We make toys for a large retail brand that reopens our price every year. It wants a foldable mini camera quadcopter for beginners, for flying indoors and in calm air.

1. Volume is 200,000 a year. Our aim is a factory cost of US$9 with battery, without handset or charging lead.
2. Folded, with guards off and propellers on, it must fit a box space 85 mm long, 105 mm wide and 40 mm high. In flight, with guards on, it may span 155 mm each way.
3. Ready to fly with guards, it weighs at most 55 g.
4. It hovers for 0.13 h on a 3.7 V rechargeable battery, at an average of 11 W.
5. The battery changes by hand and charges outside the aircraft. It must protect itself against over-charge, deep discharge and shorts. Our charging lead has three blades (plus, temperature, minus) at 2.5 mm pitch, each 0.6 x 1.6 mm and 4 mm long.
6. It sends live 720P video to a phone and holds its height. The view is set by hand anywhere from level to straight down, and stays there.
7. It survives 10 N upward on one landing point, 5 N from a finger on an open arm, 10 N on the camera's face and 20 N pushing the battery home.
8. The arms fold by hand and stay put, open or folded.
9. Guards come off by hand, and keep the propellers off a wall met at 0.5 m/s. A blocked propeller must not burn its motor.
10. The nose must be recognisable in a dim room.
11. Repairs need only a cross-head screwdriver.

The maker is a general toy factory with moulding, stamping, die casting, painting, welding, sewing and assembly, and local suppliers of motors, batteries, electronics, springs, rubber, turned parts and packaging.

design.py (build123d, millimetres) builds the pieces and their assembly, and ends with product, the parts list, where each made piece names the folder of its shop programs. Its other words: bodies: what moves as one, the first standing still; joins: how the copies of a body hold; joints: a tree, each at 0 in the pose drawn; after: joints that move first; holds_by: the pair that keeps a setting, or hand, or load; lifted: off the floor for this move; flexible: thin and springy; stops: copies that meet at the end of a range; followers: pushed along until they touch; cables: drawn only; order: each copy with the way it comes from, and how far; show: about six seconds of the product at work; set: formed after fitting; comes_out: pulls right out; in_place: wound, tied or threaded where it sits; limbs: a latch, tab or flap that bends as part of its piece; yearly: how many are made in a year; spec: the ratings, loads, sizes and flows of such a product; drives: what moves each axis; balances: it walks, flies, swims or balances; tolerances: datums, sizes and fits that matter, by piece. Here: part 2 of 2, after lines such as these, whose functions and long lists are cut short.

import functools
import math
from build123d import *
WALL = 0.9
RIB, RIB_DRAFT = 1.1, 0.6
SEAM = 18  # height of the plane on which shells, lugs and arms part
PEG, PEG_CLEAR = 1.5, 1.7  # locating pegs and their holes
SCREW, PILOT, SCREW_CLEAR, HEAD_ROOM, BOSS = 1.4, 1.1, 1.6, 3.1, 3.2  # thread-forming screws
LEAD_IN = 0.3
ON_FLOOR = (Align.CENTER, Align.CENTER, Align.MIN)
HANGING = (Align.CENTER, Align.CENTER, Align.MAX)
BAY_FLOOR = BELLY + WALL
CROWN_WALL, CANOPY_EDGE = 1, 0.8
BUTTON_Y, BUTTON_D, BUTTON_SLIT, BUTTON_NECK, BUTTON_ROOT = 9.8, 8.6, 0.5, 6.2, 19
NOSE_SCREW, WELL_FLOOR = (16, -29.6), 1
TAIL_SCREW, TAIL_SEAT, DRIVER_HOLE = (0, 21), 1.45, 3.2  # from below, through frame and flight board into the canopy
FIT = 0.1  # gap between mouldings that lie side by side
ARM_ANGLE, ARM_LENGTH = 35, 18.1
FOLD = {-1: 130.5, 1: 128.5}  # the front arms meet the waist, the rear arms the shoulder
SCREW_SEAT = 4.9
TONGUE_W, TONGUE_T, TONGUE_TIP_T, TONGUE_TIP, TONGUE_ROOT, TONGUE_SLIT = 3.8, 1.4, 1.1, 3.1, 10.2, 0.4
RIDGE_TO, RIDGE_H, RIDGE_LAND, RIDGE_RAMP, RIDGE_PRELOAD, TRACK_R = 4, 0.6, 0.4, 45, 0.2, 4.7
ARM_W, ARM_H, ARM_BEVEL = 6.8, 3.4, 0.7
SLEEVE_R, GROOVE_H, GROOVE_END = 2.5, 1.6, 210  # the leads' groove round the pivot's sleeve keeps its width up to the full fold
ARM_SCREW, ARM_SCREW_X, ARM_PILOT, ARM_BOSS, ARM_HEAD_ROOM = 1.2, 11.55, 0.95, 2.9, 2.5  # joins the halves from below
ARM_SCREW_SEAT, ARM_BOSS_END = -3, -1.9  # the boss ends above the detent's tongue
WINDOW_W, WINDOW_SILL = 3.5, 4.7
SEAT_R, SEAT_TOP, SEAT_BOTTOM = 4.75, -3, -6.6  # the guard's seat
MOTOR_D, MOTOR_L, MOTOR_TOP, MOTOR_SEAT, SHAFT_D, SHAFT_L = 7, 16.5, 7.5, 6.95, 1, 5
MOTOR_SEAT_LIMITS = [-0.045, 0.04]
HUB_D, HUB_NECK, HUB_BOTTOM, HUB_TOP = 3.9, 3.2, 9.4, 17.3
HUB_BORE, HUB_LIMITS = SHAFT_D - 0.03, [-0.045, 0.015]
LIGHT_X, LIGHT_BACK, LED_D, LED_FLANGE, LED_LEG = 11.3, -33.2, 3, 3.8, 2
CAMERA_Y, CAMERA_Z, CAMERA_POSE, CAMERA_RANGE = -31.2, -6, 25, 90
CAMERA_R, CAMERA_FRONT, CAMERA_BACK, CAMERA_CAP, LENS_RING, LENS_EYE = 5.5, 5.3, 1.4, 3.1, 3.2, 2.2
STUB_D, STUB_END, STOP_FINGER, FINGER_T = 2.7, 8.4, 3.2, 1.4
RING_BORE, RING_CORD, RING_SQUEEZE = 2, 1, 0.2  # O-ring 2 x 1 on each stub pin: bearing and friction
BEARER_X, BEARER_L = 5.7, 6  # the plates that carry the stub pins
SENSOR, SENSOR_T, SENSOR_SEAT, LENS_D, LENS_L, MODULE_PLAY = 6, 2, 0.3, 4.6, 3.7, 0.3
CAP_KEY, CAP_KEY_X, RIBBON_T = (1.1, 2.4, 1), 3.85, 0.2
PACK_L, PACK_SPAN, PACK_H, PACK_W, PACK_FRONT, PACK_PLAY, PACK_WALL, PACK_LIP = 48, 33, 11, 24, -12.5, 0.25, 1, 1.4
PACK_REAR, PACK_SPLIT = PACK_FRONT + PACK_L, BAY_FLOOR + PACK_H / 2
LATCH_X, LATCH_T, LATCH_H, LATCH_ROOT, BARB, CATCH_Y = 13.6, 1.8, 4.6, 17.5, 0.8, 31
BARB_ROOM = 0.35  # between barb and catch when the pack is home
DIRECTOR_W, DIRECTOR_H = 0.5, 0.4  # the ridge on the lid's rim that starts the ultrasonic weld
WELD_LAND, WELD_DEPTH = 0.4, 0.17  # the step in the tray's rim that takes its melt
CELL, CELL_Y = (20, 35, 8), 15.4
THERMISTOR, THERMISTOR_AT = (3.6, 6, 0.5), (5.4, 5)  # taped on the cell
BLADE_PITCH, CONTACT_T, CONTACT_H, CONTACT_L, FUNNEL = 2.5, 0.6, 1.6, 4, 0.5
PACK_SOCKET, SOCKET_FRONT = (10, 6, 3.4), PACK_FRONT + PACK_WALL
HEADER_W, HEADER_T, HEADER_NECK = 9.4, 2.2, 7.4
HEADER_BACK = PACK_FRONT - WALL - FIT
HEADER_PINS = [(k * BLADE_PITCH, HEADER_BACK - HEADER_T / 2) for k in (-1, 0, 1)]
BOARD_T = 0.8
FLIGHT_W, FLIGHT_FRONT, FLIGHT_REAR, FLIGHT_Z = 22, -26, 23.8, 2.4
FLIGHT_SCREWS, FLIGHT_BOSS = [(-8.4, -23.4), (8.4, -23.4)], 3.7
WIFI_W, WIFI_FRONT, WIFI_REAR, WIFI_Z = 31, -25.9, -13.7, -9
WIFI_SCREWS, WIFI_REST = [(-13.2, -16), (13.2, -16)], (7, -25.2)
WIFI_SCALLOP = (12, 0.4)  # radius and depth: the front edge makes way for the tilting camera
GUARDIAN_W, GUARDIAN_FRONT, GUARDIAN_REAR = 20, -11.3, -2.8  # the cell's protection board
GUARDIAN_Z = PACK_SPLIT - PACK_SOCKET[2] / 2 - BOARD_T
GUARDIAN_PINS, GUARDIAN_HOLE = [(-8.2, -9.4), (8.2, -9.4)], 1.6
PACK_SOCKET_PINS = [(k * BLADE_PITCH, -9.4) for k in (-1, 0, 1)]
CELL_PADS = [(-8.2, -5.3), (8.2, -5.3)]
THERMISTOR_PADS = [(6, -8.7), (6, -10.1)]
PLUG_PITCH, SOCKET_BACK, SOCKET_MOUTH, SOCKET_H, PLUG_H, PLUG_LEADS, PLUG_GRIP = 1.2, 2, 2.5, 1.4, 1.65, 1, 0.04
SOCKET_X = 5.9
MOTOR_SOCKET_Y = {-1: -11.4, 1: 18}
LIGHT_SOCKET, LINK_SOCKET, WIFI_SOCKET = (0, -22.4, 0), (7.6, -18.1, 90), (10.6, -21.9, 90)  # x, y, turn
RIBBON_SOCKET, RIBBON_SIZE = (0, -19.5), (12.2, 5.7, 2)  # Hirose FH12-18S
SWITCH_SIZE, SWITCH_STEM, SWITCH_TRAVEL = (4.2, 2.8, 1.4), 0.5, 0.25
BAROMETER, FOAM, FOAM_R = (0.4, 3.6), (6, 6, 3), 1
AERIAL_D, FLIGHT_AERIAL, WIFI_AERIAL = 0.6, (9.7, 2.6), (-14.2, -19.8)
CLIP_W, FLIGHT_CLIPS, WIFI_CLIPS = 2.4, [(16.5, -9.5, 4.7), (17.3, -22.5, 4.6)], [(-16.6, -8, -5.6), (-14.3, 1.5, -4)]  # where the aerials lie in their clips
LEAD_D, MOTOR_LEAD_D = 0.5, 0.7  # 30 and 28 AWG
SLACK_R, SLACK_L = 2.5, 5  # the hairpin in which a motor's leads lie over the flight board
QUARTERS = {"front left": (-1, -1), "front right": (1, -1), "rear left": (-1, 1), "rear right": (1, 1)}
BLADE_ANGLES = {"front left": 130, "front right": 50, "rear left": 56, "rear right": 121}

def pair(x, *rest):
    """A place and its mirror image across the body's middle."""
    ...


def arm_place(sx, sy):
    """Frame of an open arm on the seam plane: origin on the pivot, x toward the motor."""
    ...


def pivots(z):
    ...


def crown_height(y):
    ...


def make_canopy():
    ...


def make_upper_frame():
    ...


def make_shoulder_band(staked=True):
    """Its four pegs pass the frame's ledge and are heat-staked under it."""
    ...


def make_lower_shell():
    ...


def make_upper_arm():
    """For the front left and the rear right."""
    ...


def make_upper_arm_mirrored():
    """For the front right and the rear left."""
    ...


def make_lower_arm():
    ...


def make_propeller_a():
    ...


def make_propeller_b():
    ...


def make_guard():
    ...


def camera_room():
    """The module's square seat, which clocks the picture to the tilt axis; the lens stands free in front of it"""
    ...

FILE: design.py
def make_camera_housing():
    with BuildPart() as housing:
        with BuildSketch(Plane.XZ):
            with BuildLine():
                Polyline((CAMERA_R, 0), (CAMERA_R - 0.04, -CAMERA_BACK), (LENS_EYE / 2, -CAMERA_BACK), (LENS_EYE / 2, SENSOR_SEAT + LENS_L + MODULE_PLAY), (LENS_EYE / 2 + 0.2, CAMERA_FRONT - 0.1),
                         (LENS_RING - 0.5, CAMERA_FRONT), (LENS_RING - 0.4, CAMERA_FRONT - 0.3), (LENS_RING, CAMERA_FRONT - 0.3), (LENS_RING + 0.1, CAMERA_FRONT - 0.1), (LENS_RING + 0.4, CAMERA_FRONT - 0.2))
                RadiusArc((LENS_RING + 0.4, CAMERA_FRONT - 0.2), (CAMERA_R, 0), 8.5)
            make_face()
        revolve(axis=Axis.Z)
        add(camera_room(), mode=Mode.SUBTRACT)
        with BuildSketch():  # stub pin with the O-ring's groove
            with Locations((STUB_END, 0)):
                Rectangle(STUB_END - CAMERA_R + 0.8, STUB_D / 2, align=(Align.MAX, Align.MIN))
            with Locations((BEARER_X + RIB / 2, RING_BORE / 2)):
                Rectangle(RING_CORD + 0.3, RING_CORD, align=(Align.CENTER, Align.MIN), mode=Mode.SUBTRACT)
        stub = revolve(axis=Axis.X)
        with Locations((STUB_END, 0, 0)):  # stop finger
            finger = Box(FINGER_T, STOP_FINGER, FINGER_T, align=(Align.MAX, Align.MIN, Align.CENTER))
        mirror([stub, finger], about=Plane.YZ)
    return housing.part


def cap_room():
    """The channel behind the module, over whose end the ribbon leaves"""
    with BuildPart() as room:
        with Locations((0, 0, SENSOR_SEAT - SENSOR_T - MODULE_PLAY)):
            Box(SENSOR + 2 * LEAD_IN, 2 * CAMERA_R, 2, align=ON_FLOOR)
    return room.part


def make_camera_cap():
    with BuildPart() as cap:
        with BuildSketch(Plane.XZ):
            Polygon((0, -CAMERA_CAP), (CAMERA_R - 0.6, -CAMERA_CAP), (CAMERA_R - 0.3, -CAMERA_BACK - 0.9), (CAMERA_R - 0.2, -CAMERA_BACK), (0, -CAMERA_BACK), align=None)
        revolve(axis=Axis.Z)
        Box(2 * CAMERA_R, SENSOR, 2 * CAMERA_CAP, mode=Mode.INTERSECT)
        add(cap_room(), mode=Mode.SUBTRACT)
        with Locations(*pair(CAP_KEY_X, 0, -CAMERA_BACK)):
            Box(*CAP_KEY, align=ON_FLOOR)
        chamfer(cap.edges().group_by(Axis.Z)[-1], 0.2)
    return cap.part


def make_camera_ring():
    with BuildPart() as ring:
        Torus((RING_BORE + RING_CORD) / 2, RING_CORD / 2)
    return ring.part


def make_camera_module():
    with BuildPart() as module:
        with Locations((0, 0, SENSOR_SEAT)):
            Box(SENSOR, SENSOR, SENSOR_T, align=HANGING)
            Cylinder(LENS_D / 2, LENS_L, align=ON_FLOOR)
        with Locations((0, 0, SENSOR_SEAT + LENS_L)):
            Cone(LENS_EYE / 2 - 0.1, LENS_EYE / 2 - 0.3, 0.8, align=ON_FLOOR)
    return module.part


# ---------------------------------------------------------------- battery pack

@functools.cache
def pack_body(side, share=0.0):
    """The lid's (1) or the tray's (-1) skin as a solid, from their joint; share 1 gives the room inside."""
    inset = share * PACK_WALL
    with BuildPart() as skin:
        with BuildSketch(Plane.XY.offset(PACK_SPLIT)):
            with Locations((0, PACK_FRONT + PACK_L / 2)):
                RectangleRounded(PACK_W - 2 * inset, PACK_L - 2 * inset, 1.2)
        extrude(amount=side * (PACK_H / 2 - inset), taper=RIB_DRAFT)
        if not share:
            fillet(skin.edges().group_by(Axis.Z)[-1 if side > 0 else 0], 0.8)
    return skin.part


@functools.cache
def pack_window():
    with BuildPart() as window:
        with Locations((0, PACK_FRONT, PACK_SPLIT)):
            Box(PACK_SOCKET[0] + 2 * FIT, 3, PACK_SOCKET[2] + 2 * (PACK_PLAY + FIT))
    return window.part


def pack_rim(outer, inner, depth, draft=0):
    """A ring under the pack's joint, between two distances from its outside."""
    with BuildPart() as ring:
        for inset, taper, mode in ((outer, draft, Mode.ADD), (inner, -draft, Mode.SUBTRACT)):
            with BuildSketch(Plane.XY.offset(PACK_SPLIT)):
                with Locations((0, PACK_FRONT + PACK_L / 2)):
                    RectangleRounded(PACK_W - 2 * inset, PACK_L - 2 * inset, 1.2)
            extrude(amount=-depth, taper=taper, mode=mode)
    return ring.part


def make_pack_tray():
    with BuildPart() as tray:
        add(pack_body(-1))
        add(pack_body(-1, 1), mode=Mode.SUBTRACT)
        add(pack_rim(WELD_LAND, 2 * PACK_WALL, WELD_DEPTH), mode=Mode.SUBTRACT)
        add(pack_window(), mode=Mode.SUBTRACT)
        with Locations(*[(x, y, GUARDIAN_Z) for x, y in GUARDIAN_PINS]):
            Cylinder(1.1, GUARDIAN_Z - BAY_FLOOR - WALL / 2, align=HANGING)
            Cylinder(PEG / 2, BOARD_T + 0.5, align=ON_FLOOR)
        chamfer(tray.edges().filter_by(GeomType.CIRCLE).filter_by_position(Axis.Z, GUARDIAN_Z + BOARD_T + 0.4, GUARDIAN_Z + BOARD_T + 0.6), LEAD_IN)
    return tray.part


def make_pack_lid():
    outer, face = LATCH_X + LATCH_T, CATCH_Y - BARB_ROOM
    with BuildPart() as lips:  # in the four corners; they locate the halves for welding
        for inset, depth, draft in ((PACK_WALL + 0.04, -1, 0), (PACK_WALL / 2, PACK_H / 2 - PACK_WALL / 2, -RIB_DRAFT)):
            with BuildSketch(Plane.XY.offset(PACK_SPLIT)):
                with Locations((0, PACK_FRONT + PACK_L / 2)):
                    RectangleRounded(PACK_W - 2 * inset, PACK_L - 2 * inset, 1.2)
                    Rectangle(PACK_W, PACK_L - 2 * (PACK_WALL + PACK_LIP), mode=Mode.SUBTRACT)
                    Rectangle(PACK_W - 8, PACK_L, mode=Mode.SUBTRACT)
            extrude(amount=depth, taper=draft)
    with BuildPart() as lid:
        add(pack_body(1))
        with BuildSketch(Plane.XY.offset(PACK_SPLIT)):  # sprung latches with barbs and finger pads
            Polygon((PACK_W / 2 - 0.5, LATCH_ROOT - 6), (outer, LATCH_ROOT - 1), (outer, face - 3), (outer + BARB, face - 0.4), (outer + BARB, face), (outer, face), (outer, PACK_REAR - 1.6),
                    (PACK_SPAN / 2, PACK_REAR - 1.2), (PACK_SPAN / 2, PACK_REAR), (LATCH_X, PACK_REAR), (LATCH_X, LATCH_ROOT + 0.6), (LATCH_X - 0.6, LATCH_ROOT), (PACK_W / 2 - 0.5, LATCH_ROOT), align=None)
            mirror(about=Plane.YZ)
        extrude(amount=LATCH_H, taper=RIB_DRAFT)
        add(pack_body(1, 1), mode=Mode.SUBTRACT)
        add(lips.part)
        add(pack_rim(WELD_LAND, WELD_LAND + DIRECTOR_W, DIRECTOR_H, 30))
        with Locations((0, SOCKET_FRONT + PACK_SOCKET[1], PACK_SPLIT + PACK_SOCKET[2] / 2)):  # rib along the socket's top, before and behind the pegs: it keeps the board flat on their shoulders
            Box(RIB, PACK_SOCKET[1] + PACK_WALL / 2, (PACK_H - PACK_SOCKET[2] - PACK_WALL) / 2, align=(Align.CENTER, Align.MAX, Align.MIN))
        add(pack_window(), mode=Mode.SUBTRACT)
    return lid.part


def make_cell():
    with BuildPart() as cell:
        Box(*CELL, align=ON_FLOOR)
        fillet(cell.edges().filter_by(Axis.Y), 1.5)
    return cell.part


def make_thermistor():
    with BuildPart() as film:
        Box(*THERMISTOR, align=ON_FLOOR)
    return film.part


def make_pack_socket():
    """Each slot is drawn at the width of its spring contacts, behind a funnel that outreaches the bay's play."""
    slots = [(x, PACK_SOCKET[2] / 2) for x, _ in PACK_SOCKET_PINS]
    high = CONTACT_H + 2 * (PACK_PLAY + FIT)
    with BuildPart() as socket:
        with Locations((0, SOCKET_FRONT, 0)):
            Box(*PACK_SOCKET, align=(Align.CENTER, Align.MIN, Align.MIN))
        for slot in slots:
            for depth, wider, higher in ((0, 2 * FUNNEL, FUNNEL), (1.2, 0, 0), (CONTACT_L + 0.4, 0, 0)):
                with BuildSketch(Plane.XZ.offset(-SOCKET_FRONT - depth)):
                    with Locations(slot):
                        Rectangle(CONTACT_T + wider, high + higher)
            loft(ruled=True, mode=Mode.SUBTRACT)
        with Locations(*PACK_SOCKET_PINS):
            Cylinder(0.5, BOARD_T + 0.8, align=HANGING)
    return socket.part


def make_battery_header():
    """It hangs under the flight board. Its neck lies in the bulkhead's slot, between housing and flange, so the shell takes the pack's push and pull."""
    bottom, face = PACK_SPLIT - PACK_SOCKET[2] / 2, SOCKET_FRONT - FIT
    with BuildPart() as header:
        with Locations((0, HEADER_BACK, bottom)):
            Box(HEADER_W, HEADER_T, FLIGHT_Z - bottom, align=(Align.CENTER, Align.MAX, Align.MIN))
            Box(HEADER_NECK, face - HEADER_BACK, PACK_SOCKET[2], align=(Align.CENTER, Align.MIN, Align.MIN))
        with Locations((0, face, bottom)):
            Box(HEADER_W, face - PACK_FRONT - FIT / 2, PACK_SOCKET[2], align=(Align.CENTER, Align.MAX, Align.MIN))
        with BuildSketch(Plane.XY.offset(PACK_SPLIT)):
            half = CONTACT_T / 2
            with Locations(*[(x, face) for x, _ in HEADER_PINS]):
                Polygon((half, 0), (half, CONTACT_L - 0.6), (0.1, CONTACT_L), (-0.1, CONTACT_L), (-half, CONTACT_L - 0.6), (-half, 0), align=None)
        extrude(amount=CONTACT_H / 2, both=True)
        with Locations(*[(x, y, FLIGHT_Z) for x, y in HEADER_PINS]):
            Cylinder(0.5, BOARD_T + 0.6, align=ON_FLOOR)
    return header.part


# ---------------------------------------------------------------- boards and what stands on them

def motor_socket(sx, sy):
    """Its leads leave toward the waist."""
    return sx * SOCKET_X, MOTOR_SOCKET_Y[sy], 90 - sy * 90


def bare_board(width, front, rear, holes, scallop=None):
    with BuildPart() as board:
        with BuildSketch():
            with Locations((0, (front + rear) / 2)):
                RectangleRounded(width, rear - front, 1)
            if scallop:
                radius, depth = scallop
                with Locations((0, front + depth - radius)):
                    Circle(radius, mode=Mode.SUBTRACT)
            for size, places in holes:
                with Locations(*places):
                    Circle(size / 2, mode=Mode.SUBTRACT)
        extrude(amount=BOARD_T)
    return board.part


def make_flight_board():
    return bare_board(FLIGHT_W, FLIGHT_FRONT, FLIGHT_REAR, [(SCREW_CLEAR, [*FLIGHT_SCREWS, TAIL_SCREW]), (1.2, HEADER_PINS), (0.7, [FLIGHT_AERIAL])])


def make_wifi_board():
    return bare_board(WIFI_W, WIFI_FRONT, WIFI_REAR, [(SCREW_CLEAR, WIFI_SCREWS), (0.7, [WIFI_AERIAL])], WIFI_SCALLOP)


def make_protection_board():
    return bare_board(GUARDIAN_W, GUARDIAN_FRONT, GUARDIAN_REAR, [(GUARDIAN_HOLE, GUARDIAN_PINS), (1.2, PACK_SOCKET_PINS), (1, CELL_PADS), (0.5, THERMISTOR_PADS)])


def make_socket(ways):
    """Pico-EZmate header, open at the top; the leads leave toward -y."""
    with BuildPart() as socket:
        with Locations((0, SOCKET_BACK, 0)):
            Box((ways - 1) * PLUG_PITCH + 3, SOCKET_BACK + SOCKET_MOUTH, SOCKET_H, align=(Align.CENTER, Align.MAX, Align.MIN))
        add(make_plug(ways, PLUG_GRIP), mode=Mode.SUBTRACT)
    return socket.part


def make_plug(ways, less=0.0):
    """Pico-EZmate housing as it sits in the header; its shoulders key it."""
    width = (ways - 1) * PLUG_PITCH + 2 - less
    with BuildPart() as plug:
        with BuildSketch(Plane.XY.offset(0.3)):
            with Locations((0, SOCKET_BACK - 0.5)):
                Rectangle(width, SOCKET_BACK + SOCKET_MOUTH - 1.5, align=(Align.CENTER, Align.MAX))
                Rectangle(width - 0.8, SOCKET_BACK + SOCKET_MOUTH - 0.5, align=(Align.CENTER, Align.MAX))
        extrude(amount=PLUG_H - 0.3)
    return plug.part


def make_ribbon_socket():
    with BuildPart() as socket:
        Box(*RIBBON_SIZE, align=ON_FLOOR)
        with Locations((0, -RIBBON_SIZE[1] / 2, RIBBON_SIZE[2] / 2)):
            Box(9.6, 2, 0.4, mode=Mode.SUBTRACT)
    return socket.part


def make_switch():
    with BuildPart() as switch:
        Box(*SWITCH_SIZE, align=ON_FLOOR)
        with Locations((0, 0, SWITCH_SIZE[2])):
            Cylinder(0.85, 0.6 + SWITCH_TRAVEL, align=HANGING, mode=Mode.SUBTRACT)
    return switch.part


def make_switch_stem():
    with BuildPart() as stem:
        with Locations((0, 0, SWITCH_SIZE[2] + SWITCH_STEM)):
            Cylinder(0.8, SWITCH_STEM + 0.6, align=HANGING)
    return stem.part


def make_foam():
    with BuildPart() as foam:
        with BuildSketch():
            RectangleRounded(*FOAM[:2], FOAM_R)
        extrude(amount=FOAM[2])
    return foam.part


# ---------------------------------------------------------------- bought parts

def make_motor_can():
    """Can with end cap, sleeve, two bushes and the tubular magnet; z = 0 is the can's top."""
    r, bore, end = MOTOR_D / 2, SHAFT_D / 2 + 0.02, -MOTOR_L
    with BuildPart() as can:
        with BuildSketch(Plane.XZ) as section:
            Polygon((0, end), (r, end), (r, 0), (1.2, 0), (1.2, 0.5), (bore, 0.5), (bore, -1.2), (0.9, -1.2), (0.9, -10.5), (bore, -10.5), (bore, -12), (2.4, -12), (2.4, -2), (1.3, -2),
                    (1.3, -0.4), (r - 0.4, -0.4), (r - 0.4, end + 1.2), (1.2, end + 1.2), (1.2, end + 0.7), (0, end + 0.7), align=None)
            fillet(section.vertices().group_by(Axis.X)[-1].sort_by(Axis.Y)[-1], 0.3)
        revolve(axis=Axis.Z)
    return can.part


def make_motor_rotor():
    """Shaft, commutator and cup winding."""
    r, end = SHAFT_D / 2, 0.7 - MOTOR_L
    with BuildPart() as rotor:
        with BuildSketch(Plane.XZ):
            Polygon((0, end), (r, end), (r, end + 0.3), (0.9, end + 0.3), (0.9, -13.2), (2.95, -13.2), (2.95, -1), (2.55, -1), (2.55, -12.4), (r, -12.4), (r, SHAFT_L - 0.2), (r - 0.2, SHAFT_L),
                    (0, SHAFT_L), align=None)
        revolve(axis=Axis.Z)
    return rotor.part


def make_led():
    with BuildPart() as led:
        Cylinder(LED_FLANGE / 2, 1, align=ON_FLOOR)
        Cylinder(LED_D / 2, 3.7, align=ON_FLOOR)
        with Locations((0, 0, 3.7)):
            Sphere(LED_D / 2)
        with Locations(*pair(1.25, 0)):
            Box(0.5, 0.5, LED_LEG, align=HANGING)
    return led.part


def make_screw(size, length):
    head, high = size - 0.05, size * 0.83
    with BuildPart() as screw:
        with BuildSketch(Plane.XZ) as section:
            Polygon((0, -length), (size / 10, -length), (size / 2, 0.8 * size - length), (size / 2, 0), (head, 0), (head, high), (0, high), align=None)
            fillet(section.vertices().group_by(Axis.Y)[-1].sort_by(Axis.X)[-1], high / 2)
        revolve(axis=Axis.Z)
        with BuildSketch(Plane.XY.offset(high)):
            Rectangle(1.2 * size, 0.4)
            Rectangle(0.4, 1.2 * size)
        extrude(amount=-size / 2, mode=Mode.SUBTRACT)
    return screw.part


# ---------------------------------------------------------------- places

BODY = Pos(0, 0, SEAM)
ARMS = {name: BODY * arm_place(*signs) for name, signs in QUARTERS.items()}
PODS = {name: place * Pos(ARM_LENGTH, 0) for name, place in ARMS.items()}
HANDS = {name: sx * sy for name, (sx, sy) in QUARTERS.items()}  # 1: the rotor turns anticlockwise, and the arm folds clockwise
PROPS = {name: Location(PODS[name].position, (0, 0, angle)) for name, angle in BLADE_ANGLES.items()}
CAMERA = BODY * Location((0, CAMERA_Y, CAMERA_Z), (90 + CAMERA_POSE, 0, 0))
ON_CELL = BODY * Pos(*THERMISTOR_AT, BAY_FLOOR + PACK_WALL + CELL[2])
ON_FLIGHT, ON_WIFI, ON_GUARDIAN = (BODY * Pos(0, 0, z + BOARD_T) for z in (FLIGHT_Z, WIFI_Z, GUARDIAN_Z))
LIGHTS = [BODY * Location(place, (90, 0, 0)) for place in pair(LIGHT_X, LIGHT_BACK, 0)]


def on_board(board, x, y, turn=0):
    return board * Location((x, y, 0), (0, 0, turn))


MOTOR_SOCKETS = {name: on_board(ON_FLIGHT, *motor_socket(*signs)) for name, signs in QUARTERS.items()}
LINK_SOCKETS = [on_board(ON_FLIGHT, *LIGHT_SOCKET), on_board(ON_FLIGHT, *LINK_SOCKET), on_board(ON_WIFI, *WIFI_SOCKET)]

if __name__ == "__main__":
    upper_arm, lower_arm, guard, can, rotor = make_upper_arm(), make_lower_arm(), make_guard(), make_motor_can(), make_motor_rotor()
    mirrored_arm, propeller_a, propeller_b, led = make_upper_arm_mirrored(), make_propeller_a(), make_propeller_b(), make_led()
    long_screw, short_screw, arm_screw, ring = make_screw(SCREW, 5), make_screw(SCREW, 4), make_screw(ARM_SCREW, 4), make_camera_ring()
    small_socket, small_plug, wide_socket, wide_plug = make_socket(2), make_plug(2), make_socket(4), make_plug(4)
    assembly = Compound(children=[
        BODY * make_lower_shell(),  # Lower shell-1
        BODY * make_upper_frame(),  # Upper frame-1
        BODY * make_canopy(),  # Canopy-1
        BODY * make_shoulder_band(),  # Shoulder band-1
        *[place * upper_arm for name, place in ARMS.items() if HANDS[name] > 0],  # Upper arm
        *[place * mirrored_arm for name, place in ARMS.items() if HANDS[name] < 0],  # Upper arm mirrored
        *[place * lower_arm for place in ARMS.values()],  # Lower arm
        *[place * Location((ARM_SCREW_X, 0, ARM_SCREW_SEAT), (180, 0, 0)) * arm_screw for place in ARMS.values()],  # Arm screw
        *[place * Pos(0, 0, MOTOR_TOP) * can for place in PODS.values()],  # Motor can
        *[place * Pos(0, 0, MOTOR_TOP) * rotor for place in PODS.values()],  # Motor rotor
        *[place * propeller_a for name, place in PROPS.items() if HANDS[name] > 0],  # Propeller A
        *[place * propeller_b for name, place in PROPS.items() if HANDS[name] < 0],  # Propeller B
        *[place * guard for place in PODS.values()],  # Guard
        *[BODY * Pos(*place) * long_screw for place in pivots(SCREW_SEAT)],  # Shell screw
        *[BODY * Location(place, (180, 0, 0)) * long_screw for place in (*pair(*NOSE_SCREW, -WELL_FLOOR), (*TAIL_SCREW, TAIL_SEAT))],  # Shell screw
        *[place * led for place in LIGHTS],  # Nose light
        CAMERA * make_camera_housing(),  # Camera housing-1
        CAMERA * make_camera_cap(),  # Camera cap-1
        CAMERA * make_camera_module(),  # Camera module-1
        *[CAMERA * Location(place, (0, 90, 0)) * ring for place in pair(BEARER_X + RIB / 2, 0, 0)],  # Camera ring
        BODY * Pos(0, 0, FLIGHT_Z) * make_flight_board(),  # Flight board-1
        BODY * Pos(0, 0, WIFI_Z) * make_wifi_board(),  # WiFi board-1
        *[on_board(ON_FLIGHT, *place) * short_screw for place in FLIGHT_SCREWS],  # Board screw
        *[on_board(ON_WIFI, *place) * short_screw for place in WIFI_SCREWS],  # Board screw
        *[place * small_socket for place in MOTOR_SOCKETS.values()],  # Motor socket
        *[place * small_plug for place in MOTOR_SOCKETS.values()],  # Motor plug
        *[place * wide_socket for place in LINK_SOCKETS],  # Link socket
        *[place * wide_plug for place in LINK_SOCKETS],  # Link plug
        on_board(ON_WIFI, *RIBBON_SOCKET) * make_ribbon_socket(),  # Ribbon socket-1
        on_board(ON_FLIGHT, 0, BUTTON_Y) * make_switch(),  # Power switch-1
        on_board(ON_FLIGHT, 0, BUTTON_Y) * make_switch_stem(),  # Switch stem-1
        on_board(ON_FLIGHT, *BAROMETER) * make_foam(),  # Barometer foam-1
        BODY * make_battery_header(),  # Battery header-1
        BODY * make_pack_tray(),  # Pack tray-1
        BODY * make_pack_lid(),  # Pack lid-1
        BODY * Pos(0, CELL_Y, BAY_FLOOR + PACK_WALL) * make_cell(),  # Cell-1
        ON_CELL * make_thermistor(),  # Thermistor-1
        BODY * Pos(0, 0, GUARDIAN_Z) * make_protection_board(),  # Protection board-1
        ON_GUARDIAN * make_pack_socket(),  # Pack socket-1
    ])


# ---------------------------------------------------------------- leads

def way(body, place, *stations):
    """Points of a cable with its direction at each, given in the frame of place."""
    turn = Location((0, 0, 0), place.orientation)
    return [[body, tuple((place * Pos(*point)).position), tuple((turn * Pos(*Vector(heading).normalized())).position)] for point, heading in stations]


def into_plug(socket, ways, pin):
    return way("fuselage", socket, (((pin - (ways - 1) / 2) * PLUG_PITCH, -SOCKET_MOUTH, PLUG_LEADS), (0, 1, 0)))


def motor_lead(name, pin):
    """From the end cap up the pod's duct, along the arm, round the sleeve and through the fork to the flight board."""
    (sx, sy), side = QUARTERS[name], HANDS[name]
    apart, level = side * (0.5 - pin) * MOTOR_LEAD_D, (0.55 + pin * 1.05) * MOTOR_LEAD_D
    end, duct, bend, beside = MOTOR_TOP - MOTOR_L, ARM_LENGTH - (MOTOR_D + MOTOR_LEAD_D + FIT) / 2, 3.1 * MOTOR_LEAD_D, side * (SLEEVE_R + MOTOR_LEAD_D / 2)
    start, (x, y, z), (u, v), past = ((-3.2, (13.3, 1.2, -0.7), (-0.8, 0.8), 10.5), (-2.6, (13.9, 0.5, -0.6), (-0.4, 1), 10.8))[pin]  # out of the duct and past the screw's boss
    in_arm = way(f"{name} arm", ARMS[name], ((duct + 2 * bend, apart, end), (0, 0, -1)), ((duct + bend, apart, end - bend), (-1, 0, 0)), ((duct, apart, end), (0, 0, 1)),
                 ((duct, apart, start), (0, 0, 1)), ((x, side * y, z), (u, side * v, 1)), ((past, side * 1.9, level), (-1, 0, 0)),
                 ((4.6, side * 1.9, level), (-1, 0, 0)), ((0, beside, level), (-1, 0, 0)))
    in_fork = way("fuselage", ARMS[name], ((-5, beside, level), (-1, 0, 0)))
    # The fold winds 6.5 mm on to the sleeve; the hairpin over the board then shortens by 3 mm and keeps its radius
    start, high = abs(MOTOR_SOCKET_Y[sy]) - SOCKET_MOUTH - SLACK_L, FLIGHT_Z + BOARD_T + 1.4 + level
    outer = SOCKET_X + 2 * SLACK_R
    hairpin = [((outer + 2.2, 18.4, high - 0.8), (-0.7, -0.65, 0.35)), ((outer, 13, high), (0, -1, 0)), ((outer, start, high), (0, -1, 0)),
               ((SOCKET_X + SLACK_R, start - SLACK_R, high), (-1, 0, 0)), ((SOCKET_X, start, high), (0, 1, 0))]
    slack = way("fuselage", BODY, *[((sx * x, sy * y, z), (sx * u, sy * v, w)) for (x, y, z), (u, v, w) in hairpin])
    return in_arm + in_fork + slack + into_plug(MOTOR_SOCKETS[name], 2, pin)


def light_lead(pin):
    side, outer = (-1, 1)[pin > 1], pin in (1, 2)
    x, y, high = LIGHT_X + (1.25 if outer else -1.25), LIGHT_BACK + LED_LEG, FLIGHT_Z + BOARD_T + PLUG_LEADS
    lane = abs(pin - 1.5) * PLUG_PITCH
    return way("fuselage", BODY, ((side * x, y, 0), (0, 1, 0)), ((side * x, y + 1.7, 1.7), (0, 0, 1)), ((side * (x - 2), y + 1.7, high - 0.6 * (not outer)), (-side, 0, 0.1)),
               ((side * (lane + 3), y + 1.7, high + 0.2 - 0.6 * (not outer)), (-side, 0, 0)), ((side * lane, y + 4.7, high), (0, 1, 0))) + into_plug(LINK_SOCKETS[0], 4, pin)


def link_lead(pin):
    """It drops ahead of the bulkhead, clear of the battery bay."""
    along, (x, y, _), (u, v, _) = (pin - 1.5) * PLUG_PITCH, LINK_SOCKET, WIFI_SOCKET
    top, bottom, bend = FLIGHT_Z + BOARD_T + PLUG_LEADS, WIFI_Z + BOARD_T + PLUG_LEADS, 2
    return (way("fuselage", BODY, ((x + SOCKET_MOUTH, y + along, top), (1, 0, 0)), ((x + SOCKET_MOUTH + bend, y + along, top - bend), (0.1, 0, -1)),
                ((u + SOCKET_MOUTH + bend, v + along, bottom + bend), (0.1, -0.1, -1))) + into_plug(LINK_SOCKETS[2], 4, pin))


def ribbon():
    """It is 6 mm wide and leaves the module's top edge. Its loop over the socket holds the 9 mm that the tilt takes up."""
    back, mouth_y, mouth_z = SENSOR_SEAT - SENSOR_T + RIBBON_T / 2, RIBBON_SOCKET[1] - RIBBON_SIZE[1] / 2, WIFI_Z + BOARD_T + RIBBON_SIZE[2] / 2
    return (way("camera", CAMERA, ((0, SENSOR / 2, back), (0, 1, 0)), ((0, SENSOR / 2 + 0.8, back - 0.8), (0, 0, -1)), ((0, SENSOR / 2 + 0.8, -CAMERA_CAP - 0.4), (0, 0, -1)))
            + way("fuselage", BODY, ((0, -26.5, -0.6), (0, 1, 0)), ((0, -19.4, -0.8), (0, 1, 0)), ((0, -18, -2.2), (0, 0, -1)), ((0, -19.4, -3.6), (0, -1, 0)), ((0, -22.8, -3.8), (0, -1, 0)),
                  ((0, -24.5, -5.5), (0, 0, -1)), ((0, mouth_y, mouth_z), (0, 1, 0))))


def flight_aerial():
    """A quarter wave of insulated lead, led off the board's edge and pressed into two clips on the frame's right wall, 6 mm from the copper."""
    return way("fuselage", BODY, ((*FLIGHT_AERIAL, FLIGHT_Z + BOARD_T), (0, 0, 1)), ((11.2, 1.1, 5.3), (0.7, -0.7, 0)), ((14, -3.6, 5.1), (0.5, -0.85, -0.05)),
               *[(clip, (0, -1, 0)) for clip in FLIGHT_CLIPS], ((17.3, -24, 4.6), (0, -1, 0)))


def wifi_aerial():
    """The same, along the shell's left wall behind its board and outside the bulkhead's return."""
    return way("fuselage", BODY, ((*WIFI_AERIAL, WIFI_Z + BOARD_T), (0, 0, 1)), ((-16, -18.7, -6.1), (-0.8, 0.6, 0)), ((-17.3, -15, -6), (0, 1, 0)), (WIFI_CLIPS[0], (0, 1, 0)),
               ((-15.2, -3, -5), (0.25, 1, 0.15)), (WIFI_CLIPS[1], (0, 1, 0)), ((-13.9, 4.5, -2), (0, 1, 1)))


def thermistor_lead(pin):
    (x, y), (u, v), top = THERMISTOR_AT, THERMISTOR_PADS[pin], BAY_FLOOR + PACK_WALL + CELL[2] + THERMISTOR[2] / 2
    return way("battery", BODY, ((x + pin * 1.2, y - THERMISTOR[1] / 2, top), (0, -1, 0)), ((x + pin * 1.2, v + 3, top), (0, -1, 0)), ((u, v, top - 3), (0, 0, -1)), ((u, v, GUARDIAN_Z + BOARD_T), (0, 0, -1)))


def cell_lead(x, y):
    return way("battery", BODY, ((x, CELL_Y - CELL[1] / 2, GUARDIAN_Z + BOARD_T + 3.2), (0, -1, 0)), ((x, y, GUARDIAN_Z + BOARD_T), (0, 0, -1)))


def moulded(folder, material="ABS", finish="black plastic"):
    return {"folder": folder, "material": material, "finish": finish}


def tapping(size, length):
    return {"bought": f"TAPPING {size}x{length}", "finish": "zinc steel"}

def detent(name, k):
    half, root = (TONGUE_W + TONGUE_SLIT) / 2, ARMS[name] * Pos(TONGUE_ROOT - FIT, 0, TONGUE_T / 2 - ARM_H)
    return {"name": f"{name} detent", "of": f"Lower arm-{k}", "box": [[TONGUE_TIP - TONGUE_SLIT / 2, -half, -ARM_H - RIDGE_H - 0.1], [TONGUE_ROOT - FIT, half, TONGUE_T - ARM_H + 0.1]],
            "at": root.position, "axis": tuple((root * Pos(0, 1, 0)).position - root.position), "range": [0, DETENT_LIFT]}


def latch(name, side):
    x = sorted((side * (LATCH_X - 0.2), side * (PACK_SPAN / 2 + 0.1)))
    return {"name": name, "of": "Pack lid-1", "box": [[x[0], LATCH_ROOT + 0.6, PACK_SPLIT - 0.1], [x[1], PACK_REAR + 0.1, PACK_SPLIT + LATCH_H + 0.1]],
            "at": [side * (LATCH_X + LATCH_T / 2), LATCH_ROOT + 0.6, SEAM + PACK_SPLIT + LATCH_H / 2], "axis": [0, 0, side], "range": [0, LATCH_SQUEEZE]}


def copies(name, count, first=1):
    return [f"{name}-{k}" for k in range(first, first + count)]


def put(names, direction=(0, 0, 1), travel=30):
    return {"put": [names] if isinstance(names, str) else names, "from": list(direction), "travel": travel}


NUMBERS = {name: k for k, name in enumerate(QUARTERS, 1)}
PROPELLERS = {"front left": "Propeller A-1", "front right": "Propeller B-1", "rear left": "Propeller B-2", "rear right": "Propeller A-2"}
UPPER_ARMS = {"front left": "Upper arm-1", "front right": "Upper arm mirrored-1", "rear left": "Upper arm mirrored-2", "rear right": "Upper arm-2"}
FOLDS = {name: FOLD[sy] for name, (_, sy) in QUARTERS.items()}
MOTOR = "coreless brushed motor 716, 3.7 V 1.8 A"
SWITCH = "tactile switch KMR2 32 V 50 mA"
CAMERA_BACKWARD = tuple((CAMERA * Pos(0, 0, -1)).position - CAMERA.position)
DOWN = (0, 0, -1)
LATCH_SQUEEZE, BUTTON_PRESS, DETENT_LIFT = 4.3, 2.8, 3.9
GUARD_DROP = {"front left": 42, "front right": 76, "rear left": 80, "rear right": 46}
PARKED = {name: 8 * 360 + -HANDS[name] * angle % 180 for name, angle in BLADE_ANGLES.items()}  # blades across the body

product = {
    "name": "Foldable mini camera quadcopter",
    "yearly": 200000,
    "pieces": {
        "Lower shell": moulded("lower_shell"),
        "Upper frame": moulded("upper_frame"),
        "Canopy": moulded("canopy"),
        "Shoulder band": {**moulded("shoulder_band", finish="#74777a paint"), "set": True},
        "Upper arm": moulded("upper_arm"),
        "Upper arm mirrored": moulded("upper_arm_mirrored"),
        "Lower arm": moulded("lower_arm"),
        "Propeller A": moulded("propeller_a", "PP"),
        "Propeller B": moulded("propeller_b", "PP"),
        "Guard": {**moulded("guard", "PP"), "flexible": True},  # its collar and tab are a spring clip
        "Camera housing": moulded("camera_housing"),
        "Camera cap": moulded("camera_cap"),
        "Pack tray": moulded("pack_tray"),
        "Pack lid": moulded("pack_lid"),
        "Flight board": {"folder": "flight_board", "material": "FR4", "finish": "green plastic"},
        "WiFi board": {"folder": "wifi_board", "material": "FR4", "finish": "green plastic"},
        "Protection board": {"folder": "protection_board", "material": "FR4", "finish": "green plastic"},
        "Barometer foam": {"folder": "barometer_foam", "material": "foam", "finish": "dark grey foam"},
        "Motor can": {"bought": MOTOR, "material": "steel", "finish": "chrome", "grams": 2.3},
        "Motor rotor": {"bought": MOTOR, "material": "steel", "finish": "chrome", "grams": 0.5},
        "Cell": {"bought": "lithium polymer cell 802035, 3.7 V 400 mAh 25C", "finish": "aluminium", "grams": 9.4},
        "Thermistor": {"bought": "NTC thermistor 10k, film type with leads", "finish": "orange plastic", "grams": 0.02},
        "Camera module": {"bought": "camera module 720P with JPEG encoder, 6 x 6 with lens and ribbon, 2.8 V 0.1 W", "finish": "black glass", "grams": 0.3},
        "Camera ring": {"bought": f"ORING {RING_BORE}x{RING_CORD}", "material": "silicone", "finish": "black rubber"},
        "Nose light": {"bought": "LED 3 mm white 3 V 20 mA", "finish": "clear", "grams": 0.1},
        "Motor socket": {"bought": "socket Molex Pico-EZmate 78171-0002, 2.5 A", "finish": "black plastic", "grams": 0.03},
        "Motor plug": {"bought": "plug Molex Pico-EZmate 78172-0002, 2.5 A on 28 AWG", "finish": "black plastic", "grams": 0.02},
        "Link socket": {"bought": "socket Molex Pico-EZmate 78171-0004", "finish": "black plastic", "grams": 0.05},
        "Link plug": {"bought": "plug Molex Pico-EZmate 78172-0004", "finish": "black plastic", "grams": 0.04},
        "Ribbon socket": {"bought": "FPC socket Hirose FH12-18S-0.5SH", "finish": "white plastic", "grams": 0.12},
        "Pack socket": {"bought": "battery blade socket 3-way 2.5 mm pitch 10 A, with spring contacts", "finish": "black plastic", "grams": 0.25},
        "Battery header": {"bought": "battery blade header 3-way 2.5 mm pitch 10 A, right-angle, housed", "finish": "black plastic", "grams": 0.45},
        "Power switch": {"bought": SWITCH, "finish": "stainless steel", "grams": 0.04},
        "Switch stem": {"bought": SWITCH, "finish": "black plastic", "grams": 0.01},
        "Shell screw": tapping(SCREW, 5),
        "Board screw": tapping(SCREW, 4),
        "Arm screw": tapping(ARM_SCREW, 4),
    },
    "bodies": {
        "fuselage": ["Lower shell-1"],
        **{f"{name} arm": [UPPER_ARMS[name], f"Lower arm-{k}", f"Arm screw-{k}", f"Motor can-{k}"] for name, k in NUMBERS.items()},
        **{f"{name} propeller": [f"Motor rotor-{k}", PROPELLERS[name]] for name, k in NUMBERS.items()},
        **{f"{name} guard": [f"Guard-{k}"] for name, k in NUMBERS.items()},
        "camera": ["Camera housing-1", "Camera cap-1", "Camera module-1", *copies("Camera ring", 2)],
        "battery": ["Pack tray-1", "Pack lid-1", "Cell-1", "Thermistor-1", "Protection board-1", "Pack socket-1"],
        "switch stem": ["Switch stem-1"],
    },
    "joins": [
        ["Shoulder band-1", "Upper frame-1", "stake"],
        # The can is pressed up to the upper half's lip; the lower half, screwed on, slips over it and keeps it from dropping
        *[[f"Motor can-{k}", UPPER_ARMS[name], "press"] for name, k in NUMBERS.items()],
        *[[PROPELLERS[name], f"Motor rotor-{k}", "press"] for name, k in NUMBERS.items()],
        *[[part, "Camera housing-1", "glue"] for part in ("Camera module-1", "Camera cap-1")],
        *[[part, "Flight board-1", "solder"] for part in (*copies("Motor socket", 4), *copies("Link socket", 2), "Battery header-1", "Power switch-1")],
        *[[part, "WiFi board-1", "solder"] for part in ("Link socket-3", "Ribbon socket-1")],
        # The plugs hold by their friction locks
        *[[plug, socket, "press"] for plug, socket in zip(copies("Motor plug", 4) + copies("Link plug", 3), copies("Motor socket", 4) + copies("Link socket", 3))],
        ["Barometer foam-1", "Flight board-1", "glue"],  # an adhesive rim, clear of the sensor's port
        ["Pack socket-1", "Protection board-1", "solder"],
        ["Cell-1", "Pack tray-1", "glue"],  # double-sided tape
        ["Thermistor-1", "Cell-1", "glue"],  # polyimide tape
        ["Pack lid-1", "Pack tray-1", "weld"],  # ultrasonic: the lid's energy director melts into the step in the tray's rim
    ],
    "joints": [
        *[{"name": f"{name} fold", "type": "hinge", "on": "fuselage", "moves": f"{name} arm", "at": ARMS[name].position, "axis": [0, 0, -HANDS[name]], "range": [0, FOLDS[name]],
           "after": {f"{name} guard off": GUARD_DROP[name]}, "holds_by": ["Lower shell-1", f"{name} detent"]} for name in QUARTERS],
        *[{"name": f"{name} rotor", "type": "hinge", "on": f"{name} arm", "moves": f"{name} propeller", "at": (PODS[name] * Pos(0, 0, MOTOR_TOP)).position, "axis": [0, 0, HANDS[name]]} for name in QUARTERS],
        *[{"name": f"{name} guard off", "type": "slide", "on": f"{name} arm", "moves": f"{name} guard", "at": (PODS[name] * Pos(0, 0, SEAT_TOP)).position, "axis": DOWN, "range": [0, max(GUARD_DROP.values())],
           "comes_out": True, "lifted": True, "holds_by": [f"Guard-{k}", f"Lower arm-{k}"]} for name, k in NUMBERS.items()],
        {"name": "camera tilt", "type": "hinge", "on": "fuselage", "moves": "camera", "at": CAMERA.position, "axis": [1, 0, 0], "range": [-CAMERA_POSE, CAMERA_RANGE - CAMERA_POSE],
         "holds_by": ["Camera ring-1", "Lower shell-1"]},
        {"name": "battery out", "type": "slide", "on": "fuselage", "moves": "battery", "at": [0, PACK_FRONT + PACK_L / 2, SEAM + PACK_SPLIT], "axis": [0, 1, 0], "range": [0, PACK_L + 2], "comes_out": True,
         "after": {"left latch": LATCH_SQUEEZE, "right latch": LATCH_SQUEEZE}, "holds_by": ["Pack lid-1", "Lower shell-1"]},
        {"name": "switch", "type": "slide", "on": "fuselage", "moves": "switch stem", "at": on_board(ON_FLIGHT, 0, BUTTON_Y).position, "axis": DOWN, "range": [0, SWITCH_TRAVEL],
         "holds_by": ["Power switch-1", "Switch stem-1"]},  # the stem is returned by the switch's own dome
    ],
    "limbs": [
        *[detent(name, k) for name, k in NUMBERS.items()],
        latch("left latch", -1),
        latch("right latch", 1),
        {"name": "power button", "of": "Canopy-1", "box": [[-BUTTON_D / 2 - 0.1, BUTTON_Y - BUTTON_D / 2 - 0.1, FLIGHT_Z], [BUTTON_D / 2 + 0.1, BUTTON_ROOT, 10]],
         "at": [0, BUTTON_ROOT, SEAM + crown_height(BUTTON_ROOT) - CROWN_WALL / 2], "axis": [1, 0, 0], "range": [0, BUTTON_PRESS]},
    ],
    "followers": [
        *[{"joint": f"{name} detent", "between": [f"{name} detent", "Lower shell-1"], "toward": -1} for name in QUARTERS],
        {"joint": "switch", "between": ["Switch stem-1", "power button"], "toward": -1},
    ],
    "stops": [
        *[{"joint": f"{name} fold", "at": 0, "between": [UPPER_ARMS[name], "Upper frame-1"]} for name in QUARTERS],
        *[{"joint": f"{name} fold", "at": FOLDS[name], "between": [UPPER_ARMS[name], "Upper frame-1"]} for name in QUARTERS],
        {"joint": "camera tilt", "at": -CAMERA_POSE, "between": ["Camera housing-1", "Upper frame-1"]},
        {"joint": "camera tilt", "at": CAMERA_RANGE - CAMERA_POSE, "between": ["Camera housing-1", "Lower shell-1"]},
        {"joint": "battery out", "at": 0, "between": ["Pack tray-1", "Lower shell-1"]},
    ],
    # Direct drive: hover takes 0.6 mN m at 24,000 rpm; full throttle gives 1.2 mN m at 34,000 rpm and lifts 26 g a rotor; the bare motor runs 50,000 rpm
    "drives": [{"joint": f"{name} rotor", "by": [f"Motor can-{k}", f"Motor rotor-{k}"], "rated": 0.0007, "peak": 0.0015, "speed": 50000 * 6, "brake": False} for name, k in NUMBERS.items()],
    "balances": True,
    # Hub bore and motor seat hold by their grip: their core pins are sized after the first shots, and the bores are gauged
    "tolerances": {
        **{name: {"features": [{"at": [HUB_BORE / 2, 0, (HUB_BOTTOM + MOTOR_TOP + SHAFT_L) / 2], "size": HUB_LIMITS}]} for name in ("Propeller A", "Propeller B")},
        **{name: {"features": [{"at": [ARM_LENGTH + MOTOR_SEAT / 2, 0, WINDOW_SILL - 1], "size": MOTOR_SEAT_LIMITS}]} for name in ("Upper arm", "Upper arm mirrored")},
    },
    # Rails
    #   VBAT   3.7 V (3.0 V under full load), 2.9 A in hover, 7.7 A at full throttle, 9.3 A at the current limit: cell (10 A), protection board (DW01A and two FETs,
    #          12 A or more), pack socket and battery header (10 A), flight board. Out of the aircraft, the USB charging lead of the set plugs into the pack socket
    #   +3V0   3.0 V, 30 mA: flight board U5, for the controller U1, inertial sensor U2, barometer U3 and receiver U4
    #   VWIFI  3.8 V, 0.4 A: switch Q6 and step-up converter U6, good from 2 V; through the link leads to the Wi-Fi board, which makes 3.3 V for its chip, and 2.8 V and 1.8 V for the camera
    # Loads and inputs
    #   four motors, 1.8 A at full throttle: low-side FETs Q1 to Q4 (5 A) with flywheel diodes, sockets J1 to J4 (2.5 A), one pair of 28 AWG leads through each arm.
    #          The controller reads a 20 milliohm shunt under each FET, holds the motor to 2.2 A (1.5 mN m) and stops a blocked one after 0.2 s
    #   two nose lights, 10 mA each (18 on a full cell): FET Q5, socket J5, one pair of leads each
    #   camera, which sends JPEG frames: Wi-Fi board J2, by its ribbon
    #   cell thermistor: the connector's middle blade; at 60 C the controller lands the aircraft, and the charging lead stops at 45 C
    #   power button: SW1, on the controller's wake-up pin; the handset's stop command opens Q1 to Q4
    "cables": [
        *[{"d": MOTOR_LEAD_D, "finish": f"{colour} plastic", "through": motor_lead(name, pin)}
          for name in QUARTERS for pin, colour in enumerate(("white", "black") if HANDS[name] > 0 else ("red", "blue"))],
        *[{"d": LEAD_D, "finish": f"{colour} plastic", "through": light_lead(pin)} for pin, colour in enumerate(("red", "black", "black", "red"))],
        *[{"d": LEAD_D, "finish": f"{colour} plastic", "through": link_lead(pin)} for pin, colour in enumerate(("red", "black", "yellow", "white"))],
        {"d": RIBBON_T, "finish": "orange plastic", "through": ribbon()},
        *[{"d": AERIAL_D, "finish": "grey plastic", "through": aerial} for aerial in (flight_aerial(), wifi_aerial())],
        *[{"d": 1, "finish": f"{colour} plastic", "through": cell_lead(*pad)} for pad, colour in zip(CELL_PADS, ("red", "black"))],
        *[{"d": 0.3, "finish": "black plastic", "through": thermistor_lead(pin)} for pin in range(2)],
    ],
    "order": [
        put("Lower shell-1"),
        {"group": "wifi", "steps": [put("WiFi board-1"), put(["Link socket-3", "Ribbon socket-1"]), put("Link plug-3")]},
        put("@wifi"),
        put(copies("Board screw", 2, 3)),
        {"group": "camera", "steps": [put("Camera housing-1"), put("Camera module-1", CAMERA_BACKWARD, 12), put("Camera cap-1", CAMERA_BACKWARD, 10),
                                      {"put": copies("Camera ring", 2), "in_place": "opened"}]},
        put("@camera"),
        put(copies("Nose light", 2)),
        *[step for name, k in NUMBERS.items() for step in (
            {"group": name, "steps": [put(UPPER_ARMS[name]), put([f"Motor can-{k}", f"Motor rotor-{k}"], DOWN), put(f"Lower arm-{k}", DOWN), put(f"Arm screw-{k}", DOWN)]},
            put(f"@{name}"))],
        {"group": "frame", "steps": [put("Upper frame-1"), put("Shoulder band-1")]},
        put("@frame"),
        put(copies("Shell screw", 4)),
        {"group": "flight", "steps": [put("Flight board-1"), put(copies("Motor socket", 4) + copies("Link socket", 2)), put(["Power switch-1", "Switch stem-1"]),
                                      put("Battery header-1", DOWN), put("Barometer foam-1")]},
        put("@flight"),
        put(copies("Board screw", 2)),
        put(copies("Motor plug", 4) + copies("Link plug", 2)),
        put("Canopy-1"),
        put(copies("Shell screw", 3, 5), DOWN),
        put(list(PROPELLERS.values())),
        put(copies("Guard", 4), DOWN, 45),
        {"group": "pack", "steps": [put("Pack tray-1"), {"group": "protection", "steps": [put("Protection board-1"), put("Pack socket-1")]}, put("@protection"), put("Cell-1"),
                                    put("Thermistor-1"), put("Pack lid-1")]},
        put("@pack", (0, 1, 0), 55),
    ],
    "show": [
        {"move": {"power button": BUTTON_PRESS}, "seconds": 0.2},
        {"move": {"power button": 0}, "light": True, "seconds": 0.2},
        {"move": {**{f"{name} rotor": 1440 for name in QUARTERS}, "camera tilt": CAMERA_RANGE - CAMERA_POSE}, "seconds": 1.5, "steady": True},
        {"move": {**{f"{name} rotor": PARKED[name] for name in QUARTERS}, "camera tilt": -CAMERA_POSE}, "seconds": 1.5, "steady": True},
        {"move": {f"{name} guard off": drop for name, drop in GUARD_DROP.items()}, "seconds": 0.5},
        {"move": {**{f"{name} fold": FOLDS[name] for name in QUARTERS}, **{f"{name} rotor": PARKED[name] + FOLDS[name] for name in QUARTERS}}, "seconds": 1.1},
        {"move": {**{f"{name} fold": 0 for name in QUARTERS}, **{f"{name} rotor": PARKED[name] for name in QUARTERS}}, "seconds": 1},
        {"move": {f"{name} guard off": 0 for name in QUARTERS}, "seconds": 0.5},
    ],
    "spec": {
        "grams": 44.5 + 3,
        "volts": 3.7, "watts": 11, "run_hours": 0.13,
        # A landing at 20 g on one foot, and a finger on an open arm, on the lens and on the battery
        "loads": [{"on": "Lower arm-2", "newtons": 10, "way": [0, 0, 1], "at": (PODS["front right"] * Pos(0, 0, -SEAM)).position},
                  {"joint": "rear right fold", "newtons": 5},
                  {"on": "Camera housing-1", "newtons": 10, "way": CAMERA_BACKWARD, "at": (CAMERA * Pos(0, 0, CAMERA_FRONT)).position},
                  {"on": "Pack tray-1", "newtons": 20, "way": [0, -1, 0], "at": [0, PACK_REAR, SEAM + PACK_SPLIT - 2]}],
    },
}
